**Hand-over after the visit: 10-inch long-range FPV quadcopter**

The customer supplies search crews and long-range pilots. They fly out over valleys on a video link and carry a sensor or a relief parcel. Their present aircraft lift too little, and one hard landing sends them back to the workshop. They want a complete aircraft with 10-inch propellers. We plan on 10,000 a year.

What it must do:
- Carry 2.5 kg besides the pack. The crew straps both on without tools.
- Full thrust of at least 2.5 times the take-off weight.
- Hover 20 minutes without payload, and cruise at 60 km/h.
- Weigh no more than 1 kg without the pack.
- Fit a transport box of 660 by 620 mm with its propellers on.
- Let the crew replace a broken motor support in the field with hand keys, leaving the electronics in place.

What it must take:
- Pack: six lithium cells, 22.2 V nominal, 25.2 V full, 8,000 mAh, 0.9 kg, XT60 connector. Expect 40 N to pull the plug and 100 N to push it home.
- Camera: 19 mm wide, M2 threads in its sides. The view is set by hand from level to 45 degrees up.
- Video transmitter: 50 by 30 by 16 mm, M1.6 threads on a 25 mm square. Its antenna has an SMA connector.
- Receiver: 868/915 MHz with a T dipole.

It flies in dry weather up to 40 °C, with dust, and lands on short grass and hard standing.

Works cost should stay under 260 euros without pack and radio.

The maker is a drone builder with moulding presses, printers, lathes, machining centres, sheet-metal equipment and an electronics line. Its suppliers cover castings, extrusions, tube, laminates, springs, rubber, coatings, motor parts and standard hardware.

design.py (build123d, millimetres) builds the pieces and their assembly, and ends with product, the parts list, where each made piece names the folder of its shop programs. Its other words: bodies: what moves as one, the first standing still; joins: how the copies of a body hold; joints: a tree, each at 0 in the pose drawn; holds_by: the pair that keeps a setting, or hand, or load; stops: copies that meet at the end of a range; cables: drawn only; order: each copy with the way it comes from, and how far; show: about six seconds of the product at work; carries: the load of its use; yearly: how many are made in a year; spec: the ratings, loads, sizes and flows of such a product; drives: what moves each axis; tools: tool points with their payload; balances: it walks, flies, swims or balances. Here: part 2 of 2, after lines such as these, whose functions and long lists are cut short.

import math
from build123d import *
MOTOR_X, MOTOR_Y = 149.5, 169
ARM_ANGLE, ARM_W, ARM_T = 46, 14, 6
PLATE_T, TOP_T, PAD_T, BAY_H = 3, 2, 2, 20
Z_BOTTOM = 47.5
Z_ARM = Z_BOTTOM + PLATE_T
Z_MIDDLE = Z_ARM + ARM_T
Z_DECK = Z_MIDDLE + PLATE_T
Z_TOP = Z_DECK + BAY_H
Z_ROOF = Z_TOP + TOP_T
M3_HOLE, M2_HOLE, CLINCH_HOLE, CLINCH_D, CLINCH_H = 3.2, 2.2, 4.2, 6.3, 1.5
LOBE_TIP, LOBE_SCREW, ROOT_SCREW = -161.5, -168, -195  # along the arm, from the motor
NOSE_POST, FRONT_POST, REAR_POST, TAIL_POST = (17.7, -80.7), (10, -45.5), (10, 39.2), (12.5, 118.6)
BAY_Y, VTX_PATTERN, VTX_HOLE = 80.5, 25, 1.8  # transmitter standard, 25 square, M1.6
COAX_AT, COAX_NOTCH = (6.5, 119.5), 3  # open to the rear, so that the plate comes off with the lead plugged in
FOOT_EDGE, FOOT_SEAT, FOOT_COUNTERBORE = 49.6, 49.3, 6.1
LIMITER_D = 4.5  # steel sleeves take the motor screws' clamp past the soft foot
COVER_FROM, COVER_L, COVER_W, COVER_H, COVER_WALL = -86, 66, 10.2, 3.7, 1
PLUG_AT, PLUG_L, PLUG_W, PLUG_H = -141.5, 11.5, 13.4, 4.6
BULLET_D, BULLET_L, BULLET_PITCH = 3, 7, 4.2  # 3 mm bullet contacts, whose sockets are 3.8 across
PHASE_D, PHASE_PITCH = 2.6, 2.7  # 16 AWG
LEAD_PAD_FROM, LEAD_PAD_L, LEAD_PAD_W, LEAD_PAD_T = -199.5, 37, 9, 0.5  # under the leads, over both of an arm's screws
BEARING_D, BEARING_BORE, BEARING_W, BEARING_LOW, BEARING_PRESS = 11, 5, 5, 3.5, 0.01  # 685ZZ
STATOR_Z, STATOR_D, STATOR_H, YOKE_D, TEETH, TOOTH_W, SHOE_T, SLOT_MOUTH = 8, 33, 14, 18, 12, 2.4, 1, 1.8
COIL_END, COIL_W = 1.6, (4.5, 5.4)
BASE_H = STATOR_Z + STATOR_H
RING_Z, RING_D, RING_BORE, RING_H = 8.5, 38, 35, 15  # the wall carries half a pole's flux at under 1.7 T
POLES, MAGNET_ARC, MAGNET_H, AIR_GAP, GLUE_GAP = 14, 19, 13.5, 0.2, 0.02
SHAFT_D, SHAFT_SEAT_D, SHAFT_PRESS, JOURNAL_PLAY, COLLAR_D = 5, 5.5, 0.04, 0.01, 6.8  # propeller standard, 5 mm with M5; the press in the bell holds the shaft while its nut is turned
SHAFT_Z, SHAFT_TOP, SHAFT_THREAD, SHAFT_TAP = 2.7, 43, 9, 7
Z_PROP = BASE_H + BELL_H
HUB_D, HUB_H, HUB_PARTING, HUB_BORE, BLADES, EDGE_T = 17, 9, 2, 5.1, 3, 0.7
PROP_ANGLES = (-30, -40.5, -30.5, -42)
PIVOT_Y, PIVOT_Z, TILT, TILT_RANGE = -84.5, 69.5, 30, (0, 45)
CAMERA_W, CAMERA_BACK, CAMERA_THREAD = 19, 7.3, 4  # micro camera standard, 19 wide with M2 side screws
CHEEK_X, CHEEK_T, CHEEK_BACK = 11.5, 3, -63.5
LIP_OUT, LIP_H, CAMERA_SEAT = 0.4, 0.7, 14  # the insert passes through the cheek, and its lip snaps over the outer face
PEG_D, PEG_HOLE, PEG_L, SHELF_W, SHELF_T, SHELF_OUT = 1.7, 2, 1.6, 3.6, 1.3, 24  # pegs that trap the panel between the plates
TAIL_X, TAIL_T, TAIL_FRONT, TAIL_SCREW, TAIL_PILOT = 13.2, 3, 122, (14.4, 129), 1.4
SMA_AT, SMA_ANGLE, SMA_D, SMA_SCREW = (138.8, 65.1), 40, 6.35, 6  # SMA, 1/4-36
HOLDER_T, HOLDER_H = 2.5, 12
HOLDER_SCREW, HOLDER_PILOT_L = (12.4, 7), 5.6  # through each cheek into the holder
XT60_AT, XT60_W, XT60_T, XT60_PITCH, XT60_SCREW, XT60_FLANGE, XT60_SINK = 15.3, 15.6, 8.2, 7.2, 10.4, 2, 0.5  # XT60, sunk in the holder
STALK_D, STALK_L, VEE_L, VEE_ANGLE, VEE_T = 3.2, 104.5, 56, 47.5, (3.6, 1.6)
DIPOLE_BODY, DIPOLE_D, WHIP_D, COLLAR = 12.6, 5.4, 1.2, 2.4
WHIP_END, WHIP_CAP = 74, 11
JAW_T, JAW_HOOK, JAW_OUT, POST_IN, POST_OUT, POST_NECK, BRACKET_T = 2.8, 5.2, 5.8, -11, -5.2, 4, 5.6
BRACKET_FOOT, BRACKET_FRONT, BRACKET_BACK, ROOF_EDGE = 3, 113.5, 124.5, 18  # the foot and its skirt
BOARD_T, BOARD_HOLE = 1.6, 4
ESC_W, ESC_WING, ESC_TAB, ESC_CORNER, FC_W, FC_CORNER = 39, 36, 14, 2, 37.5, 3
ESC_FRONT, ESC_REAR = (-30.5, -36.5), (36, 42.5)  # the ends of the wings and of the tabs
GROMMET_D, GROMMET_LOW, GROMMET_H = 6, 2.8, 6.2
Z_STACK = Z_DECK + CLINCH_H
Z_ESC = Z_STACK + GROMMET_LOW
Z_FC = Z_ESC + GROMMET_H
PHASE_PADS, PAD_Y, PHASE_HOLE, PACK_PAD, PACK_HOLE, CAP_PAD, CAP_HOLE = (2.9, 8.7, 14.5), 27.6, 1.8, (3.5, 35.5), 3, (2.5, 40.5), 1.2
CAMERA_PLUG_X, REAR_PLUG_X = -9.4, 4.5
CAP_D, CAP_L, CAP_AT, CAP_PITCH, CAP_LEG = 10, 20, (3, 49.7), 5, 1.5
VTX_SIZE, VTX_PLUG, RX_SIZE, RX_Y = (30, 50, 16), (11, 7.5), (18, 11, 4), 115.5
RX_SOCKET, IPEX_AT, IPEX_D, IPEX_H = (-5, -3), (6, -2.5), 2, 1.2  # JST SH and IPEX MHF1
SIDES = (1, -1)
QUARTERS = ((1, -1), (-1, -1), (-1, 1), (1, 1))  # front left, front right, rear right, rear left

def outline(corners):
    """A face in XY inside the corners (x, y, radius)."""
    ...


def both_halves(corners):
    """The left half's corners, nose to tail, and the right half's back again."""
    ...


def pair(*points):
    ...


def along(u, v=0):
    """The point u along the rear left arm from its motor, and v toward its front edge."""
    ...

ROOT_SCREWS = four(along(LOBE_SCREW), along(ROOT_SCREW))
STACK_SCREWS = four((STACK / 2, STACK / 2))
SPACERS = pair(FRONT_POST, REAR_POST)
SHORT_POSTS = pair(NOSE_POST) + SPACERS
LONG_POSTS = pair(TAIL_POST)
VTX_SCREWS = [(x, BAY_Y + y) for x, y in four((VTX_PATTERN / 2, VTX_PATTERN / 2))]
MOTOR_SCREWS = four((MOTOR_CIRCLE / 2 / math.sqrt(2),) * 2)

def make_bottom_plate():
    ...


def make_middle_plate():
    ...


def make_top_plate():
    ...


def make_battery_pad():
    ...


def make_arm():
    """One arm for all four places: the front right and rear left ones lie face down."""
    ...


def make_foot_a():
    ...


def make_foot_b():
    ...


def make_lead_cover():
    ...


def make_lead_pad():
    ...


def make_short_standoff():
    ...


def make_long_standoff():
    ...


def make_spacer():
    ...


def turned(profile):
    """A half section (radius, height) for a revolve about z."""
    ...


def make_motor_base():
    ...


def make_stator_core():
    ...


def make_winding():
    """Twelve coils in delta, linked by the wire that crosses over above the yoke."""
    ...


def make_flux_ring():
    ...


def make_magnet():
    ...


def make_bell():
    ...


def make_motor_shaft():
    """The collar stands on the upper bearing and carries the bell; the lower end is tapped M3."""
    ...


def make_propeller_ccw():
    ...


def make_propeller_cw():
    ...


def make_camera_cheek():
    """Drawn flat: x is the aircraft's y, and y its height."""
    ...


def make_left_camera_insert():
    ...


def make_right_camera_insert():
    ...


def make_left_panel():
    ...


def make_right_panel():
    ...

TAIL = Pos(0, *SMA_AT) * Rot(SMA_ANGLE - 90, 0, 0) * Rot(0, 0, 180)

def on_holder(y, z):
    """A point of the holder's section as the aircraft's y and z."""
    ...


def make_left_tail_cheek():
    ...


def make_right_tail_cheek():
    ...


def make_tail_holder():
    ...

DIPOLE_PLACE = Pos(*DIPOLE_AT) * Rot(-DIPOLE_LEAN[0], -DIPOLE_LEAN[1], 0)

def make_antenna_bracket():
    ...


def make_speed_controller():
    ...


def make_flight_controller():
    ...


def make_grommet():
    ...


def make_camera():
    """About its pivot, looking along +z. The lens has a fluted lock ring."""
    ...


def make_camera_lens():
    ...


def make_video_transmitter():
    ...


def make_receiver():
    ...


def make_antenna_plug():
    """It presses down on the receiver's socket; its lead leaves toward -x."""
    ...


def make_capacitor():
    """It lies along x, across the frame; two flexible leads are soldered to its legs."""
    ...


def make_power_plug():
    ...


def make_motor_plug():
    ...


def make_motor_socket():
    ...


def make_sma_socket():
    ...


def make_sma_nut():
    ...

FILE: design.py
def make_video_antenna():
    """A V dipole for 1.2 GHz on a semi-rigid stalk."""
    a = math.radians(VEE_ANGLE)
    limb = lambda s, t, r: (s * math.sin(a) + t * math.cos(a), STALK_L + s * math.cos(a) - t * math.sin(a), r)
    half = [(2.8, STALK_L - 9, 1), (3.6, STALK_L - 3, 2), (7.2, STALK_L - 1.6, 1), limb(6.5, 3.2, 1), limb(VEE_L + 1.5, 1.5, 1.4), limb(VEE_L + 1.5, -1.5, 1.4), (0, STALK_L + 4.4, 5)]
    (root, tip), far = (t / 2 for t in VEE_T), STALK_L + VEE_L * math.cos(a) + 5
    with BuildPart() as antenna:
        extrude(Plane.YZ * outline(both_halves(half)), root, both=True)
        extrude(Plane.XZ * outline([(root, 0), (root, STALK_L + 4), (tip, far), (-tip, far), (-root, STALK_L + 4), (-root, 0)]), VEE_L, both=True, mode=Mode.INTERSECT)
        revolve(turned([(0, 15), (2.6, 15), (2.4, 19), (STALK_D / 2, 24), (STALK_D / 2, STALK_L - 5), (0, STALK_L - 5)]), Axis.Z)
    return antenna.part


def make_receiver_antenna():
    """A half-wave dipole for 868 and 915 MHz, shortened by its sleeves and end caps."""
    root = DIPOLE_BODY + JAW_T + 2
    wire = WHIP_END - WHIP_CAP - root
    half = [(DIPOLE_D / 2, DIPOLE_BODY, 0.8), (COLLAR / 2, DIPOLE_BODY), (COLLAR / 2, root - 1.4), (WHIP_D / 2, root), (0, root)]
    whips = [Edge.make_line((0, 0, side * root), (0, 0, side * (root + wire))) for side in SIDES]
    with BuildPart() as cap:
        revolve(turned([(0, 0), (WHIP_D / 2, 0), (1.4, 0.7), (1.6, WHIP_CAP - 5, 20), (1, WHIP_CAP, 0.6), (0, WHIP_CAP)]), Axis.Z)
    with BuildPart() as antenna:
        revolve(turned(half + [(p[0], -p[1], *p[2:]) for p in reversed(half)]), Axis.Z)
        for whip in whips:
            with BuildSketch(Plane(whip @ 0, z_dir=whip % 0)):
                Circle(WHIP_D / 2)
            sweep(path=whip)
            with Locations(Plane(whip @ 1, z_dir=whip % 1)):
                add(cap.part)
        extrude(Plane.XZ * outline([(0, -7), (0, 7), (-3, 2.4, 3), (POST_OUT + 0.1, 2), (POST_OUT + 0.1, -2), (-3, -2.4, 3)]), 1.8, both=True)
    return antenna.part


def screw(d, length, head_d, head_h, top_d, key=0.0):
    """A button, pan or cap screw: with a hexagon socket of that key size, or a cross recess."""
    with BuildPart() as part:
        shoulder = [(head_d / 2, 0.25), (head_d * 0.44, head_h * 0.55, head_d / 4)] if top_d < head_d / 2 else [(head_d / 2, head_h * (0.45 if top_d < 0.8 * head_d else 0.9))]
        revolve(turned([(0, -length), (d * 0.38, -length), (d / 2, d * 0.12 - length), (d / 2, 0), (head_d / 2, 0), *shoulder, (top_d / 2, head_h), (0, head_h)]), Axis.Z)
        with BuildSketch(Plane.XY.offset(head_h)):
            if key:
                RegularPolygon(key / 2, 6, major_radius=False)
            else:
                Rectangle(d, d / 4)
                Rectangle(d / 4, d)
        extrude(amount=-0.6 * head_h, mode=Mode.SUBTRACT)
    return part.part


def button_screw(length):
    return screw(3, length, 5.7, 1.65, 2.5, 2)


def nut(d, flats, height, collar=0.0):
    with BuildPart() as part:
        with BuildSketch():
            RegularPolygon(flats / 2, 6, major_radius=False)
        extrude(amount=height)
        revolve(turned([(0, 0), (flats / 2, 0), (flats * 0.6, flats * 0.08), (flats * 0.6, height - flats * 0.08), (flats / 2, height), (0, height)]), Axis.Z, mode=Mode.INTERSECT)
        if collar:
            revolve(turned([(0, height), (flats * 0.47, height), (flats * 0.47, height + collar, collar * 0.6), (0, height + collar)]), Axis.Z)
        Hole(d / 2)
    return part.part


def ring(*profile):
    with BuildPart() as part:
        revolve(turned(profile), Axis.Z)
    return part.part


def make_o_ring():
    with BuildPart() as part:
        Torus(SHAFT_D / 2 + 0.5, 0.5)
    return part.part


def make_bearing_outer():
    return ring((3.5, 0.3), (4.7, 0.3), (4.7, 0), (BEARING_D / 2, 0), (BEARING_D / 2, BEARING_W), (4.7, BEARING_W), (4.7, BEARING_W - 0.3), (3.5, BEARING_W - 0.3))


def make_bearing_inner():
    return ring((BEARING_BORE / 2, 0), (3.45, 0), (3.45, BEARING_W), (BEARING_BORE / 2, BEARING_W))


# ---- Places
FROM_BELOW = Rot(180, 0, 0)
ARMS = [Pos(sx * MOTOR_X, sy * MOTOR_Y) * Rot(0, 0, math.degrees(math.atan2(sy * math.tan(math.radians(ARM_ANGLE)), sx))) for sx, sy in QUARTERS]
MOTORS = [place * Pos(0, 0, Z_MIDDLE) for place in ARMS]
PROPS = [Pos(sx * MOTOR_X, sy * MOTOR_Y, Z_MIDDLE + Z_PROP) * Rot(0, 0, angle) for (sx, sy), angle in zip(QUARTERS, PROP_ANGLES)]
IPEX_PLACE = Pos(IPEX_AT[0], RX_Y + IPEX_AT[1], Z_ARM + RX_SIZE[2])
CAP_PLACE = Pos(*CAP_AT, Z_ARM + CAP_D / 2)
CAMERA_AT = Pos(0, PIVOT_Y, PIVOT_Z) * Rot(90 - TILT, 0, 0)


def at(points, z):
    return [Pos(x, y, z) for x, y in points]


if __name__ == "__main__":
    arm, foot_a, foot_b, cover = make_arm(), make_foot_a(), make_foot_b(), make_lead_cover()
    base, core, winding, flux_ring, magnet = make_motor_base(), make_stator_core(), make_winding(), make_flux_ring(), make_magnet()
    bell, shaft, prop_ccw, prop_cw = make_bell(), make_motor_shaft(), make_propeller_ccw(), make_propeller_cw()
    bearing_outer, bearing_inner, o_ring = make_bearing_outer(), make_bearing_inner(), make_o_ring()
    short_post, long_post, spacer, cheek = make_short_standoff(), make_long_standoff(), make_spacer(), make_camera_cheek()
    grommet, plug, socket, lead_pad = make_grommet(), make_motor_plug(), make_motor_socket(), make_lead_pad()
    m3 = {length: button_screw(length) for length in (6, 8, 10, 12, 18, 30)}
    camera_screw, sma_screw, plug_screw = screw(2, 8, 3.8, 2, 3.5, 1.5), screw(2, 5, 4, 1.6, 2.4), screw(2, 16, 4, 1.6, 2.4)
    vtx_screw, tail_screw, holder_screw = screw(1.6, 6, 3.2, 1.3, 2), screw(1.7, 8, 3.2, 1.4, 2.1), screw(1.7, 6, 3.2, 1.4, 2.1)
    prop_nut, stack_nut = nut(5, 8, 4.7, 1.5), nut(3, 5.5, 2.4, 1.6)
    press_nut = ring((1.5, -0.9), (CLINCH_HOLE / 2, -0.9), (CLINCH_HOLE / 2, 0), (CLINCH_D / 2, 0), (CLINCH_D / 2, CLINCH_H), (1.5, CLINCH_H))
    washer = ring((1.6, 0), (3.5, 0), (3.5, 0.5), (1.6, 0.5))
    limiter = ring((M3_HOLE / 2, FOOT_SEAT), (LIMITER_D / 2, FOOT_SEAT), (LIMITER_D / 2, Z_ARM), (M3_HOLE / 2, Z_ARM))
    bearing_seats = [m * Pos(0, 0, z) for m in MOTORS for z in (BEARING_LOW, BASE_H - BEARING_W)]
    assembly = Compound(children=[
        Pos(0, 0, Z_BOTTOM) * make_bottom_plate(),  # Bottom plate-1
        Pos(0, 0, Z_MIDDLE) * make_middle_plate(),  # Middle plate-1
        Pos(0, 0, Z_TOP) * make_top_plate(),  # Top plate-1
        Pos(0, 0, Z_ROOF) * make_battery_pad(),  # Battery pad-1
        *[a * (Pos(0, 0, Z_MIDDLE) * FROM_BELOW if k % 2 else Pos(0, 0, Z_ARM)) * arm for k, a in enumerate(ARMS)],  # Arm
        *[a * foot_a for a in ARMS[::2]],  # Foot A
        *[a * foot_b for a in ARMS[1::2]],  # Foot B
        *[a * Pos(x, y) * limiter for a in ARMS for x, y in MOTOR_SCREWS],  # Foot sleeve
        *[m * Pos(COVER_FROM, 0, 0) * cover for m in MOTORS],  # Lead cover
        *[m * Pos(LEAD_PAD_FROM, 0, PLATE_T) * lead_pad for m in MOTORS],  # Lead pad
        *[m * Pos(PLUG_AT, 0, 0) * plug for m in MOTORS],  # Motor plug
        *[m * Pos(PLUG_AT, 0, 0) * Rot(0, 0, 180) * socket for m in MOTORS],  # Motor socket
        *[m * base for m in MOTORS],  # Motor base
        *[m * Pos(0, 0, STATOR_Z) * core for m in MOTORS],  # Stator core
        *[m * Pos(0, 0, STATOR_Z) * winding for m in MOTORS],  # Winding
        *[seat * bearing_outer for seat in bearing_seats],  # Bearing outer ring
        *[seat * bearing_inner for seat in bearing_seats],  # Bearing inner ring
        *[m * shaft for m in MOTORS],  # Motor shaft
        *[m * Pos(0, 0, BASE_H) * bell for m in MOTORS],  # Bell
        *[m * Pos(0, 0, RING_Z) * flux_ring for m in MOTORS],  # Flux ring
        *[m * Pos(0, 0, RING_Z) * Rot(0, 0, 360 / POLES * k - MAGNET_ARC / 2) * magnet for m in MOTORS for k in range(POLES)],  # Magnet
        *[m * Pos(0, 0, (SHAFT_Z + BEARING_LOW) / 2) * o_ring for m in MOTORS],  # Preload ring
        *[m * Pos(0, 0, SHAFT_Z - 0.5) * washer for m in MOTORS],  # Shaft washer
        *[m * Pos(0, 0, SHAFT_Z - 0.5) * FROM_BELOW * m3[6] for m in MOTORS],  # Shaft screw
        *[a * Pos(x, y, FOOT_SEAT) * FROM_BELOW * m3[12] for a in ARMS for x, y in MOTOR_SCREWS],  # Motor screw
        *[p * prop_ccw for p in PROPS[::2]],  # Propeller CCW
        *[p * prop_cw for p in PROPS[1::2]],  # Propeller CW
        *[p * Pos(0, 0, HUB_H) * prop_nut for p in PROPS],  # Propeller nut
        *[p * press_nut for p in at(ROOT_SCREWS, Z_DECK - CLINCH_H) + at(STACK_SCREWS, Z_DECK)],  # Press nut
        *[p * FROM_BELOW * m3[12] for p in at(ROOT_SCREWS, Z_BOTTOM)],  # Root screw
        *[p * FROM_BELOW * m3[30] for p in at(STACK_SCREWS, Z_BOTTOM)],  # Stack screw
        *[p * FROM_BELOW * m3[18] for p in at(SPACERS, Z_BOTTOM)],  # Spacer screw
        *[p * FROM_BELOW * m3[8] for p in at(pair(NOSE_POST), Z_MIDDLE) + at(LONG_POSTS, Z_BOTTOM)],  # Floor screw
        *[p * m3[8] for p in at(SHORT_POSTS + LONG_POSTS[1:], Z_ROOF)],  # Top screw
        Pos(*TAIL_POST, Z_ROOF + BRACKET_FOOT) * m3[10],  # Bracket screw-1
        *[p * spacer for p in at(SPACERS, Z_ARM)],  # Spacer
        *[p * short_post for p in at(SHORT_POSTS, Z_DECK)],  # Short standoff
        *[p * long_post for p in at(LONG_POSTS, Z_ARM)],  # Long standoff
        *[Plane.YZ.offset(x).location * cheek for x in (CHEEK_X, -CHEEK_X - CHEEK_T)],  # Camera cheek
        Pos(CAMERA_W / 2, PIVOT_Y, PIVOT_Z) * make_left_camera_insert(),  # Left camera insert-1
        Pos(-CAMERA_W / 2, PIVOT_Y, PIVOT_Z) * make_right_camera_insert(),  # Right camera insert-1
        *[CAMERA_AT * Rot(0, 90 * side, 0) * Pos(0, 0, CAMERA_SEAT) * camera_screw for side in SIDES],  # Camera screw
        CAMERA_AT * make_camera(),  # Camera-1
        CAMERA_AT * make_camera_lens(),  # Camera lens-1
        Pos(0, 0, 0) * make_left_panel(),  # Left panel-1
        Pos(0, 0, 0) * make_right_panel(),  # Right panel-1
        Pos(0, 0, 0) * make_left_tail_cheek(),  # Left tail cheek-1
        Pos(0, 0, 0) * make_right_tail_cheek(),  # Right tail cheek-1
        *[p * FROM_BELOW * tail_screw for p in at(pair(TAIL_SCREW), Z_BOTTOM)],  # Tail screw
        TAIL * make_tail_holder(),  # Tail holder-1
        *[Pos(side * (TAIL_X + TAIL_T), *on_holder(*HOLDER_SCREW)) * Rot(0, 90 * side, 0) * holder_screw for side in SIDES],  # Holder screw
        TAIL * make_power_plug(),  # Power plug-1
        *[TAIL * Pos(x, y, HOLDER_H - XT60_SINK) * plug_screw for x, y in pair((XT60_SCREW, XT60_AT))],  # Plug screw
        TAIL * make_sma_socket(),  # SMA socket-1
        *[TAIL * Pos(x, y) * sma_screw for x, y in pair((SMA_SCREW, 0))],  # SMA screw
        TAIL * make_sma_nut(),  # SMA nut-1
        TAIL * make_video_antenna(),  # Video antenna-1
        DIPOLE_PLACE * make_antenna_bracket(),  # Antenna bracket-1
        DIPOLE_PLACE * make_receiver_antenna(),  # Receiver antenna-1
        Pos(0, 0, Z_ESC) * make_speed_controller(),  # Speed controller-1
        Pos(0, 0, Z_FC) * make_flight_controller(),  # Flight controller-1
        *[p * grommet for p in at(STACK_SCREWS, Z_STACK) + at(STACK_SCREWS, Z_STACK + GROMMET_H)],  # Grommet
        *[p * stack_nut for p in at(STACK_SCREWS, Z_STACK + 2 * GROMMET_H)],  # Stack nut
        CAP_PLACE * make_capacitor(),  # Capacitor-1
        Pos(0, BAY_Y, Z_ARM) * make_video_transmitter(),  # Video transmitter-1
        *[p * FROM_BELOW * vtx_screw for p in at(VTX_SCREWS, Z_BOTTOM)],  # Transmitter screw
        Pos(0, RX_Y, Z_ARM) * make_receiver(),  # Receiver-1
        IPEX_PLACE * make_antenna_plug(),  # Antenna plug-1
    ])


# ---- The product
def copies(name, count, first=1):
    return [f"{name}-{k}" for k in range(first, first + count)]


def spot(place, x=0, y=0, z=0):
    return [round(v, 3) for v in (place * Pos(x, y, z)).position]


def way(place, x, y, z):
    return [round(v, 6) for v in (place * Pos(x, y, z)).position - place.position]


def made(folder, material, finish):
    return {"folder": folder, "material": material, "finish": finish}


def tapped(d, pitch, start, end, male=False):
    return {"male": male, "d": d, "pitch": pitch, "from": list(start), "to": list(end)}


def lead(d, finish, points, moving=0):
    """A cable through points; the first ones, as many as moving, go with the camera."""
    spots = [Vector(*p) for p in points]
    heads = [((b - p).normalized() if b != p else Vector()) + ((p - a).normalized() if a != p else Vector()) for a, p, b in zip(spots[:1] + spots, spots, spots[1:] + spots[-1:])]
    return {"d": d, "finish": finish,
            "through": [["camera" if k < moving else "frame", list(p), [round(v, 3) for v in h.normalized()]] for k, (p, h) in enumerate(zip(points, heads))]}


def fixed(*points):
    return [[round(v, 3) for v in p] for p in points]


def phase_leads():
    """Three wires a motor: from the winding to the plug, with a bow for its stroke, and from the socket over the lead pad to their holes in the speed controller."""
    low, on_pad, under, leads = PHASE_D / 2 + 0.05, Z_DECK + LEAD_PAD_T + PHASE_D / 2 + 0.05, Z_ESC - PHASE_D / 2, []
    socket, plug = PLUG_AT - PLUG_L, PLUG_AT + PLUG_L
    for motor, (sx, sy) in zip(MOTORS, QUARTERS):
        for k, pad in zip((-1, 0, 1), PHASE_PADS):
            v, pin = k * PHASE_PITCH, k * BULLET_PITCH
            leads.append(lead(PHASE_D, "black rubber", [spot(motor, *p) for p in (
                (-11.5, v, STATOR_Z - COIL_END - 1), (-15.5, v, 2.4), (-20.5, v, low), (COVER_FROM + COVER_L - 4, v, low), (COVER_FROM + 2, v, low), (COVER_FROM - 2, v, low),
                (plug + 22, v, PLUG_H / 2 + 0.4), (plug + 4, pin, PLUG_H / 2), (plug, pin, PLUG_H / 2))]))
            fan = [(x, PAD_Y + 0.56 * (x - pad), on_pad) for x in reversed(PHASE_PADS) if x > pad]  # past the holes further out
            path = [(*along(socket, pin), Z_MIDDLE + PLUG_H / 2), (*along(LOBE_TIP, (pin + v) / 2), on_pad), (*along(LOBE_SCREW, v), on_pad), (*along(LOBE_SCREW - 13, v), on_pad),
                    *fan, (pad, PAD_Y, under)]
            leads.append(lead(PHASE_D, "black rubber", fixed(*[(sx * x, sy * y, z) for x, y, z in path])))
    return leads


def pack_leads(side, finish):
    """From the XT60 to the speed controller, and from there to the capacitor. Side 1, the left, is plus: the plug's square end."""
    x, y, leg = side * PACK_PAD[0], PACK_PAD[1], -side * CAP_PITCH / 2
    return [lead(4, finish, [spot(TAIL, -side * XT60_PITCH / 2, XT60_AT, -HOLDER_T - XT60_FLANGE - 3),
                             *fixed((x, 115, 69.4), (x, 100, 69.2), (x, 60, 69.4), (x, y + 8, 69.2), (x, y, Z_ESC + BOARD_T + 2))]),
            lead(1.6, finish, [spot(CAP_PLACE, CAP_LEG, leg), spot(CAP_PLACE, 4, leg, 3), spot(CAP_PLACE, 1 + 2 * side, leg - 1.5, 6.5),
                               *fixed((side * CAP_PAD[0], CAP_PAD[1], Z_ESC - 0.8))])]


def harness():
    """Eight wires from the speed controller's socket up to the flight controller's."""
    low, mouth = Z_ESC + BOARD_T + 1.4, ESC_FRONT[1]
    r, colours = (FC_TOP - low) / 2, ("black", "red", *["white"] * 4, "yellow", "blue")
    loop = [(mouth - 1 - r * math.sin(math.pi * k / 4), low + r - r * math.cos(math.pi * k / 4)) for k in range(5)]
    return [lead(0.8, f"{colour} rubber", fixed(*[(k - 3.5, y, z) for y, z in ((mouth + 1, low), *loop, (1 - FC_EDGE, FC_TOP))])) for k, colour in enumerate(colours)]


def motor_steps(n):
    """Motor n, and its arm with foot and lead cover. The cured rotor is balanced with putty under the bell's rim"""
    up, down = [0, 0, 1], [0, 0, -1]
    foot_name = f"Foot {'AB'[(n - 1) % 2]}-{(n + 1) // 2}"
    return [
        {"group": f"rotor {n}", "steps": [
            {"put": [f"Bell-{n}"]}, {"put": [f"Motor shaft-{n}"], "from": down, "travel": 30}, {"put": [f"Flux ring-{n}"], "from": down, "travel": 25},
            {"put": copies("Magnet", POLES, POLES * (n - 1) + 1), "from": down, "travel": 25}]},
        {"group": f"motor {n}", "steps": [
            {"put": [f"Motor base-{n}"]},
            {"put": [f"Bearing outer ring-{2 * n - 1}", f"Bearing inner ring-{2 * n - 1}"], "from": down, "travel": 15},
            {"put": [f"Bearing outer ring-{2 * n}", f"Bearing inner ring-{2 * n}"], "from": up, "travel": 15},
            {"put": [f"Stator core-{n}", f"Winding-{n}"], "from": up, "travel": 25}, {"put": [f"@rotor {n}"], "from": up, "travel": 30},
            *[{"put": [f"{name}-{n}"], "from": down, "travel": 15} for name in ("Preload ring", "Shaft washer", "Shaft screw")]]},
        {"group": f"foot {n}", "steps": [{"put": [foot_name]}, {"put": copies("Foot sleeve", 4, 4 * n - 3), "from": up, "travel": 15}]},
        {"group": f"arm {n}", "steps": [
            {"put": [f"Arm-{n}"]}, {"put": [f"@foot {n}"], "from": down, "travel": 15}, {"put": [f"@motor {n}"], "from": up, "travel": 15},
            {"put": copies("Motor screw", 4, 4 * n - 3), "from": down, "travel": 20}, {"put": [f"Lead cover-{n}"], "from": up, "travel": 10}]}]


ROTORS = ("front left", "front right", "rear right", "rear left")
PROP_NAMES = ("Propeller CCW-1", "Propeller CW-1", "Propeller CCW-2", "Propeller CW-2")
UP, DOWN = [0, 0, 1], [0, 0, -1]
OUT, IN = way(TAIL, 0, 0, 1), way(TAIL, 0, 0, -1)
LAMINATE = "3K twill carbon and epoxy, T300, 0/90 plies"
CARBON = ("phenolic laminate", "#343434 plastic")
SOFT = ("TPU", "#2c2c2c plastic")
THRUST = 32  # newtons from one rotor at full throttle
FC_TOP, FC_EDGE = Z_FC + BOARD_T + 1.4, FC_W / 2
STATOR = "wound stator 3314, 12 teeth, 900 rpm/V, 25.2 V 55 A"
CAMERA = "analog FPV camera 19 mm, 1200 lines, 2.5 mm lens, 5 V 0.6 W"
ANTENNA = "V dipole video antenna 1.2 GHz with SMA plug"

product = {
    "name": "10-inch long-range FPV quadcopter",
    "yearly": 10000,
    "pieces": {
        "Bottom plate": made("bottom_plate", *CARBON),
        "Middle plate": made("middle_plate", *CARBON),
        "Top plate": made("top_plate", *CARBON),
        "Arm": made("arm", *CARBON),
        "Camera cheek": made("camera_cheek", *CARBON),
        "Battery pad": made("battery_pad", "rubber EPDM", "#303030 rubber"),
        "Lead pad": made("lead_pad", "rubber EPDM", "#303030 rubber"),
        "Foot A": made("foot_a", *SOFT),
        "Foot B": made("foot_b", *SOFT),
        "Left camera insert": made("left_camera_insert", *SOFT),
        "Right camera insert": made("right_camera_insert", *SOFT),
        "Tail holder": made("tail_holder", *SOFT),
        "Antenna bracket": made("antenna_bracket", "PA6", "#303030 plastic"),
        "Left panel": made("left_panel", "PC", "#282828 plastic"),
        "Right panel": made("right_panel", "PC", "#282828 plastic"),
        "Left tail cheek": made("left_tail_cheek", "PA6-GF30", "#303030 plastic"),
        "Right tail cheek": made("right_tail_cheek", "PA6-GF30", "#303030 plastic"),
        "Lead cover": made("lead_cover", "PVC", "#2c2c2c plastic"),

        "Propeller CCW": made("propeller_ccw", "PA6-GF30", "#484848 plastic"),
        "Propeller CW": made("propeller_cw", "PA6-GF30", "#484848 plastic"),
        "Short standoff": made("short_standoff", "aluminium 6061-T6", "#707070 anodised"),
        "Long standoff": made("long_standoff", "aluminium 6061-T6", "#707070 anodised"),
        "Spacer": made("spacer", "aluminium 6061-T6", "black anodised"),
        "Motor base": made("motor_base", "aluminium 6061-T6", "#242424 anodised"),
        "Bell": made("bell", "aluminium 6061-T6", "#303030 anodised"),
        "Flux ring": made("flux_ring", "mild steel S235", "#303030 paint"),
        "Motor shaft": made("motor_shaft", "stainless steel 420", "stainless steel"),
        "Speed controller": made("speed_controller", "FR4", "black plastic"),
        "Flight controller": made("flight_controller", "FR4", "black plastic"),
        "Stator core": {"bought": STATOR, "material": "electrical steel M270-35A", "finish": "#1f4a22 paint", "grams": 35},
        "Winding": {"bought": STATOR, "material": "copper", "finish": "copper", "grams": 19},
        "Magnet": {"bought": "arc magnet N52H 13.5 x 5.7 x 0.8", "material": "neodymium", "finish": "nickel", "grams": 0.45},
        "Bearing outer ring": {"bought": "BEARING 685"},
        "Bearing inner ring": {"bought": "BEARING 685"},
        "Preload ring": {"bought": "ORING 5x1"},
        "Shaft washer": {"bought": "ISO7089 M3"},
        "Shaft screw": {"bought": "ISO7380 M3x6 with thread lock", "finish": "zinc steel"},
        "Motor screw": {"bought": "ISO7380 M3x12 with thread lock", "finish": "zinc steel"},
        "Root screw": {"bought": "ISO7380 M3x12 with thread lock", "finish": "zinc steel"},
        "Stack screw": {"bought": "ISO7380 M3x30 with thread lock", "finish": "zinc steel"},
        "Spacer screw": {"bought": "ISO7380 M3x18 with thread lock", "finish": "zinc steel"},
        "Floor screw": {"bought": "ISO7380 M3x8 with thread lock", "finish": "zinc steel"},
        "Top screw": {"bought": "ISO7380 M3x8 with thread lock", "finish": "zinc steel"},
        "Bracket screw": {"bought": "ISO7380 M3x10 with thread lock", "finish": "zinc steel"},
        "Camera screw": {"bought": "ISO4762 M2x8 with nylon patch", "finish": "zinc steel"},  # fitted dry: the camera's case is ABS
        "SMA screw": {"bought": "ISO7045 M2x5 with thread lock"},
        "Plug screw": {"bought": "ISO7045 M2x16 with thread lock"},
        "Transmitter screw": {"bought": "ISO7045 M1.6x6 with thread lock"},
        "Tail screw": {"bought": "TAPPING 1.7x8"},
        "Holder screw": {"bought": "TAPPING 1.7x6", "finish": "blackened steel"},
        "Foot sleeve": {"bought": "compression limiter for M3, 3.2 x 4.5 x 1.2", "material": "mild steel S235", "finish": "zinc steel", "grams": 0.07},
        "Press nut": {"bought": "CLINCH M3"},
        "Stack nut": {"bought": "ISO10511 M3"},
        "Propeller nut": {"bought": "ISO7040 M5"},
        "Grommet": {"bought": "damping grommet M3 for a 4 mm hole", "material": "silicone", "finish": "#303030 rubber", "grams": 0.15},
        "Motor plug": {"bought": "three-pole 3 mm bullet plug, male, 30 A lasting, 60 A peak", "material": "PA6", "finish": "#505050 plastic", "grams": 2.4},
        "Motor socket": {"bought": "three-pole 3 mm bullet socket, female, 30 A lasting, 60 A peak", "material": "PA6", "finish": "#505050 plastic", "grams": 2.2},
        "Power plug": {"bought": "XT60 panel plug, male, 60 A lasting, 180 A in bursts", "material": "PA6", "finish": "#e8b820 plastic", "grams": 5,
                       "threads": [tapped(2, 0.4, (x, y, -HOLDER_T), (x, y, -HOLDER_T - XT60_FLANGE)) for x, y in pair((XT60_SCREW, XT60_AT))]},
        "Capacitor": {"bought": "low-ESR capacitor 1000 uF 35 V, 10 x 20", "material": "aluminium", "finish": "#1c2430 plastic", "grams": 3},
        "Camera": {"bought": CAMERA, "material": "ABS", "finish": "#2a2a2a plastic", "grams": 7,
                   "threads": [tapped(2, 0.4, (side * CAMERA_W / 2, 0, 0), (side * (CAMERA_W / 2 - CAMERA_THREAD), 0, 0)) for side in SIDES]},
        "Camera lens": {"bought": CAMERA, "material": "glass", "finish": "#50545c paint", "grams": 0.2},
        "Video transmitter": {"bought": "video transmitter with heat sink, 7 to 34 V, 2.5 W output, MMCX", "material": "aluminium", "finish": "#383838 paint", "grams": 32,
                              "threads": [tapped(1.6, 0.35, (x, y - BAY_Y, 0), (x, y - BAY_Y, 4.5)) for x, y in VTX_SCREWS]},
        "Receiver": {"bought": "radio receiver 868/915 MHz, 5 V 0.5 W", "material": "FR4", "finish": "black plastic", "grams": 1.5},
        "SMA socket": {"bought": "SMA flange socket with MMCX pigtail", "material": "brass", "finish": "gold", "grams": 3,
                       "threads": [tapped(SMA_D, 0.706, (0, 0, 7), (0, 0, 1), True),
                                   *[tapped(2, 0.4, (x, y, -HOLDER_T), (x, y, -HOLDER_T - 2)) for x, y in pair((SMA_SCREW, 0))]]},
        "SMA nut": {"bought": ANTENNA, "material": "brass", "finish": "gold", "grams": 3, "threads": [tapped(SMA_D, 0.706, (0, 0, 2.2), (0, 0, 7))]},
        "Video antenna": {"bought": ANTENNA, "material": "ABS", "finish": "#2a2a2a plastic", "grams": 8},
        "Receiver antenna": {"bought": "T dipole antenna 868/915 MHz with IPEX lead", "material": "ABS", "finish": "#303030 plastic", "grams": 3},
        "Antenna plug": {"bought": "IPEX MHF1 plug on the dipole's lead", "material": "brass", "finish": "gold", "grams": 0.05},
    },
    "bodies": {
        "frame": ["Bottom plate-1"],
        **{f"{name} rotor": [*[f"{piece}-{n}" for piece in ("Bell", "Flux ring", "Motor shaft", "Preload ring", "Shaft washer", "Shaft screw", "Propeller nut")], PROP_NAMES[n - 1],
                             *copies("Magnet", POLES, POLES * (n - 1) + 1), *copies("Bearing inner ring", 2, 2 * n - 1)] for n, name in enumerate(ROTORS, 1)},
        "camera": ["Camera-1", "Camera lens-1", *copies("Camera screw", 2)],
    },
    "joins": [
        *[[f"Press nut-{k}", "Middle plate-1", "press"] for k in range(1, 13)],  # their knurled shanks cut into the plate, and are drawn plain
        *[join for n in range(1, 5) for join in (
            [f"Stator core-{n}", f"Motor base-{n}", "glue"], [f"Bell-{n}", f"Motor shaft-{n}", "press"], [f"Flux ring-{n}", f"Bell-{n}", "glue"],
            *[[name, f"Motor base-{n}", "press"] for name in copies("Bearing outer ring", 2, 2 * n - 1)],
            [f"Bearing inner ring-{2 * n}", f"Motor shaft-{n}", "press"],  # a slip fit, kept against the collar by the bearing's balls and the preload ring
            *[[name, f"Flux ring-{n}", "glue"] for name in copies("Magnet", POLES, POLES * (n - 1) + 1)],
            [f"Lead cover-{n}", f"Arm-{n}", "glue"], [f"Motor socket-{n}", f"Arm-{n}", "glue"], [f"Lead pad-{n}", "Middle plate-1", "glue"],  # adhesive tape
            [f"Motor plug-{n}", f"Motor socket-{n}", "press"])],  # held by its sprung contacts, and pulled apart by hand
        ["Battery pad-1", "Top plate-1", "glue"],
        ["Receiver-1", "Bottom plate-1", "glue"],  # foam tape
        ["Antenna plug-1", "Receiver-1", "press"],
        ["Capacitor-1", "Bottom plate-1", "glue"],  # bedded in silicone between the deck's end and the transmitter
        ["Receiver antenna-1", "Antenna bracket-1", "snap"],
        ["Camera cheek-1", "Left camera insert-1", "snap"],
        ["Camera cheek-2", "Right camera insert-1", "snap"],
        ["Camera lens-1", "Camera-1", "glue"],
    ],
    "joints": [
        *[{"name": name, "type": "hinge", "on": "frame", "moves": f"{name} rotor", "at": spot(motor, z=BASE_H), "axis": UP} for name, motor in zip(ROTORS, MOTORS)],
        {"name": "camera tilt", "type": "hinge", "on": "frame", "moves": "camera", "at": spot(CAMERA_AT), "axis": [-1, 0, 0], "range": [a - TILT for a in TILT_RANGE],
         "holds_by": ["Left camera insert-1", "Camera-1"]},
    ],
    "stops": [{"joint": "camera tilt", "at": angle - TILT, "between": ["Camera-1", "Left camera insert-1"]} for angle in TILT_RANGE],
    # 900 rpm/V gives 0.0106 N m/A: 0.3 N m at 28 A, 0.58 N m at 55 A, and 20,000 rpm unloaded on 22.2 V
    "drives": [{"joint": name, "by": [f"Stator core-{n}", f"Flux ring-{n}"], "rated": 0.3, "peak": 0.58, "speed": 120000, "brake": False} for n, name in enumerate(ROTORS, 1)],
    # The pack (0.9 kg) and the payload are strapped on the top plate, through the gaps beside it; neither they nor the straps are drawn
    "tools": [{"on": "Top plate-1", "at": [0, 0, Z_ROOF], "payload_kg": 2.5}],
    "balances": True,
    # Rails and leads:
    #   pack, 6 cells, 22.2 V (25.2 V full): XT60, two 12 AWG leads, the speed controller's pack holes; a suppressor on the board, and the capacitor on two 20 AWG leads
    #     The bridges step the voltage down, so the pack gives less than the windings carry: 9 A in hover, 32 A with full payload,
    #     60 A at rated torque (4 x 28 A at 54% duty) and 180 A in bursts of 10 s (4 x 55 A at 82%)
    #   each motor, 28 A lasting and 55 A peak: one bridge of 40 V, 1.2 milliohm transistors, three 16 AWG leads through 3 mm bullets (30 A lasting, 60 A peak);
    #     back-EMF stands for an encoder, and there is no brake
    #   pack voltage, 0.6 A: eight-wire harness to the flight controller, with ground, four throttle signals, current and a spare
    #   pack voltage, 0.5 A: from the flight controller to the video transmitter, with ground, video and its control line, in a five-way plug that doesn't fit the receiver's socket
    #   5 V, 0.5 A, from the flight controller's converter: camera (three wires), receiver (four wires) and that board's 3.3 V
    #   8 V, 0.1 A, from the speed controller's converter: gate drivers and that board's 3.3 V
    #   3.3 V, 0.25 A and 0.05 A: processors, gyro, barometer, flight log and video overlay
    #   there is no fuse, as is usual on such aircraft: the flight controller watches the pack's voltage and current, and warns the pilot
    #   there is no stop button: the radio disarms the motors, a lost link cuts them, and the XT60 isolates the pack
    "cables": [
        *phase_leads(),
        *pack_leads(1, "red rubber"),
        *pack_leads(-1, "black rubber"),
        *harness(),
        lead(1.8, "black rubber", [spot(CAMERA_AT, 0, 0, -CAMERA_BACK), spot(CAMERA_AT, 0, 0, -CAMERA_BACK - 4),
                                   *fixed((-2, -64, 64.5), (-4.5, -52, 68), (-6, -42, 72.5), (CAMERA_PLUG_X, -29, FC_TOP), (CAMERA_PLUG_X, 1 - FC_EDGE, FC_TOP))], 2),
        lead(2, "black rubber", fixed((REAR_PLUG_X, FC_EDGE - 1, FC_TOP), (REAR_PLUG_X, 26, FC_TOP + 1.8), (5.5, 39, 75.5), (9.5, 45, 72), (11, 46.6, 65.5), (11, 49, 60.4),
                                    (VTX_PLUG[0], BAY_Y - VTX_SIZE[1] / 2 - 1.5, Z_ARM + VTX_PLUG[1]))),
        lead(2, "black rubber", fixed((-REAR_PLUG_X, FC_EDGE - 1, FC_TOP), (-REAR_PLUG_X, 26, FC_TOP + 1.8), (-REAR_PLUG_X, 40, 76), (-9, 56, 72), (-9, 100, 70),
                                    (-7.5, 109, 66), (RX_SOCKET[0], RX_Y + RX_SOCKET[1], Z_ARM + RX_SIZE[2] + 3))),
        lead(1.8, "#b08050 rubber", [spot(TAIL, 0, 0, -9), spot(TAIL, 0, 0, -11), *fixed((0, 124, 56), (0, 114, Z_ARM + 8.5), (0, BAY_Y + VTX_SIZE[1] / 2 + 3, Z_ARM + 7))]),
        lead(1.1, "black rubber", [spot(DIPOLE_PLACE, POST_OUT + 0.1), spot(DIPOLE_PLACE, POST_IN - 1),
                                   *fixed((7.5, 124.5, 110), (7.5, 121, 101), (*COAX_AT, Z_ROOF + 6), (*COAX_AT, Z_TOP - 2), (7.3, 118.5, 69), (5.5, 118, 63), (-1, 119, 61.5),
                                          (-4, 117.5, 58), (-1.5, 114, 56.2)), spot(IPEX_PLACE, -4, 0, IPEX_H + 0.2)]),
    ],
    "order": [
        *[step for n in range(1, 5) for step in motor_steps(n)],
        {"group": "deck", "steps": [
            {"put": ["Middle plate-1"]}, {"put": copies("Press nut", 12), "from": UP, "travel": 10}, {"put": copies("Lead pad", 4), "from": UP, "travel": 10},
            {"put": copies("Short standoff", 2), "from": UP, "travel": 10}, {"put": copies("Floor screw", 2), "from": DOWN, "travel": 15}]},
        # The XT60, the capacitor and the motor sockets are soldered to the speed controller's leads on the bench; in the frame there are only plugs to push
        {"group": "speed controller", "steps": [{"put": ["Speed controller-1"]}, {"put": copies("Grommet", 4), "from": UP, "travel": 10}]},
        {"group": "flight controller", "steps": [{"put": ["Flight controller-1"]}, {"put": copies("Grommet", 4, 5), "from": UP, "travel": 10}]},
        {"group": "camera cage", "steps": [
            {"put": ["Camera-1", "Camera lens-1"]},
            *[{"put": [name], "from": [side, 0, 0], "travel": 12}
              for names in (("Left camera insert-1", "Right camera insert-1"), copies("Camera cheek", 2), copies("Camera screw", 2)) for name, side in zip(names, SIDES)]]},
        {"group": "tail", "steps": [
            {"put": ["Tail holder-1"]}, {"put": ["Power plug-1"], "from": IN, "travel": 25}, {"put": copies("Plug screw", 2), "from": OUT, "travel": 22},
            {"put": ["SMA socket-1"], "from": IN, "travel": 15}, {"put": copies("SMA screw", 2), "from": OUT, "travel": 20},
            {"put": ["Left tail cheek-1"], "from": [1, 0, 0], "travel": 10}, {"put": ["Right tail cheek-1"], "from": [-1, 0, 0], "travel": 10},
            *[{"put": [name], "from": [side, 0, 0], "travel": 10} for name, side in zip(copies("Holder screw", 2), SIDES)]]},
        {"group": "dipole", "steps": [{"put": ["Antenna bracket-1"]}, {"put": ["Receiver antenna-1"], "from": way(DIPOLE_PLACE, 0, -1, 0), "travel": 15}]},
        # The arms are laid on the bottom plate before the deck, so every screw through the plates is tightened on them
        {"put": ["Bottom plate-1"]},
        *[{"put": [f"@arm {n}"], "from": UP, "travel": 15} for n in range(1, 5)],
        {"put": copies("Spacer", 4), "from": UP, "travel": 15},
        {"put": ["@deck"], "from": UP, "travel": 50},
        {"put": copies("Root screw", 8), "from": DOWN, "travel": 20},
        {"put": copies("Stack screw", 4), "from": DOWN, "travel": 35},
        {"put": copies("Short standoff", 4, 3) + copies("Long standoff", 2), "from": UP, "travel": 30},
        {"put": copies("Spacer screw", 4) + copies("Floor screw", 2, 3), "from": DOWN, "travel": 25},
        {"put": ["Video transmitter-1"], "from": UP, "travel": 35},
        {"put": copies("Transmitter screw", 4), "from": DOWN, "travel": 12},
        {"put": ["Receiver-1"], "from": UP, "travel": 35},
        {"put": ["Capacitor-1"], "from": UP, "travel": 35},
        {"put": ["@speed controller"], "from": UP, "travel": 30},
        {"put": ["@tail"], "from": UP, "travel": 35},
        {"put": copies("Tail screw", 2), "from": DOWN, "travel": 15},
        {"put": copies("Motor socket", 4), "from": UP, "travel": 15},
        *[{"put": [f"Motor plug-{n}"], "path": [way(motor, BULLET_L + 0.5, 0, 0), [0, 0, 10]]} for n, motor in enumerate(MOTORS, 1)],
        {"put": ["@flight controller"], "from": UP, "travel": 25},
        {"put": copies("Stack nut", 4), "from": UP, "travel": 15},
        {"put": ["Antenna plug-1"], "from": UP, "travel": 35},  # while the bay is open; the dipole and its bracket wait beside the frame on the lead
        {"put": ["@camera cage"], "from": UP, "travel": 30},
        *[{"put": [f"{name} panel-1"], "path": [[0, 0, PEG_L + 0.05], [side * 1.8, 0, 0], [0, 0, 40]]} for name, side in zip(("Left", "Right"), SIDES)],
        {"put": ["Top plate-1"], "from": UP, "travel": 20},
        {"put": ["@dipole"], "from": UP, "travel": 25},
        {"put": copies("Top screw", 7) + ["Bracket screw-1"], "from": UP, "travel": 12},
        {"put": ["Battery pad-1"], "from": UP, "travel": 10},
        {"put": ["SMA nut-1", "Video antenna-1"], "from": OUT, "travel": 15},
        {"put": list(PROP_NAMES), "from": UP, "travel": 25},  # each balanced on its drilled bore
        {"put": copies("Propeller nut", 4), "from": UP, "travel": 12},
    ],
    "show": [
        {"move": {"camera tilt": -TILT}, "seconds": 0.8},
        {"move": {"camera tilt": TILT_RANGE[1] - TILT}, "seconds": 0.8},
        {"move": {"camera tilt": 0, **{name: sense * 360 for name, sense in zip(ROTORS, SIDES * 2)}}, "seconds": 1.4},
        {"move": {name: sense * 3600 for name, sense in zip(ROTORS, SIDES * 2)}, "seconds": 3.5, "steady": True},
    ],
    "carries": [{"on": ["Top plate-1"], "newtons": 34}],  # the pack and 2.5 kg of payload
    "spec": {"grams": 930, "volts": 22.2,
             "loads": [*[{"on": f"Motor base-{n}", "newtons": THRUST, "way": UP, "at": spot(motor, z=BASE_H)} for n, motor in enumerate(MOTORS, 1)],
                       *[{"on": "Power plug-1", "newtons": newtons, "way": to, "at": spot(TAIL, 0, XT60_AT, HOLDER_H)}
                         for newtons, to in ((40, OUT), (100, IN))]]},  # full throttle; pulling the pack's plug, and pushing it home
}
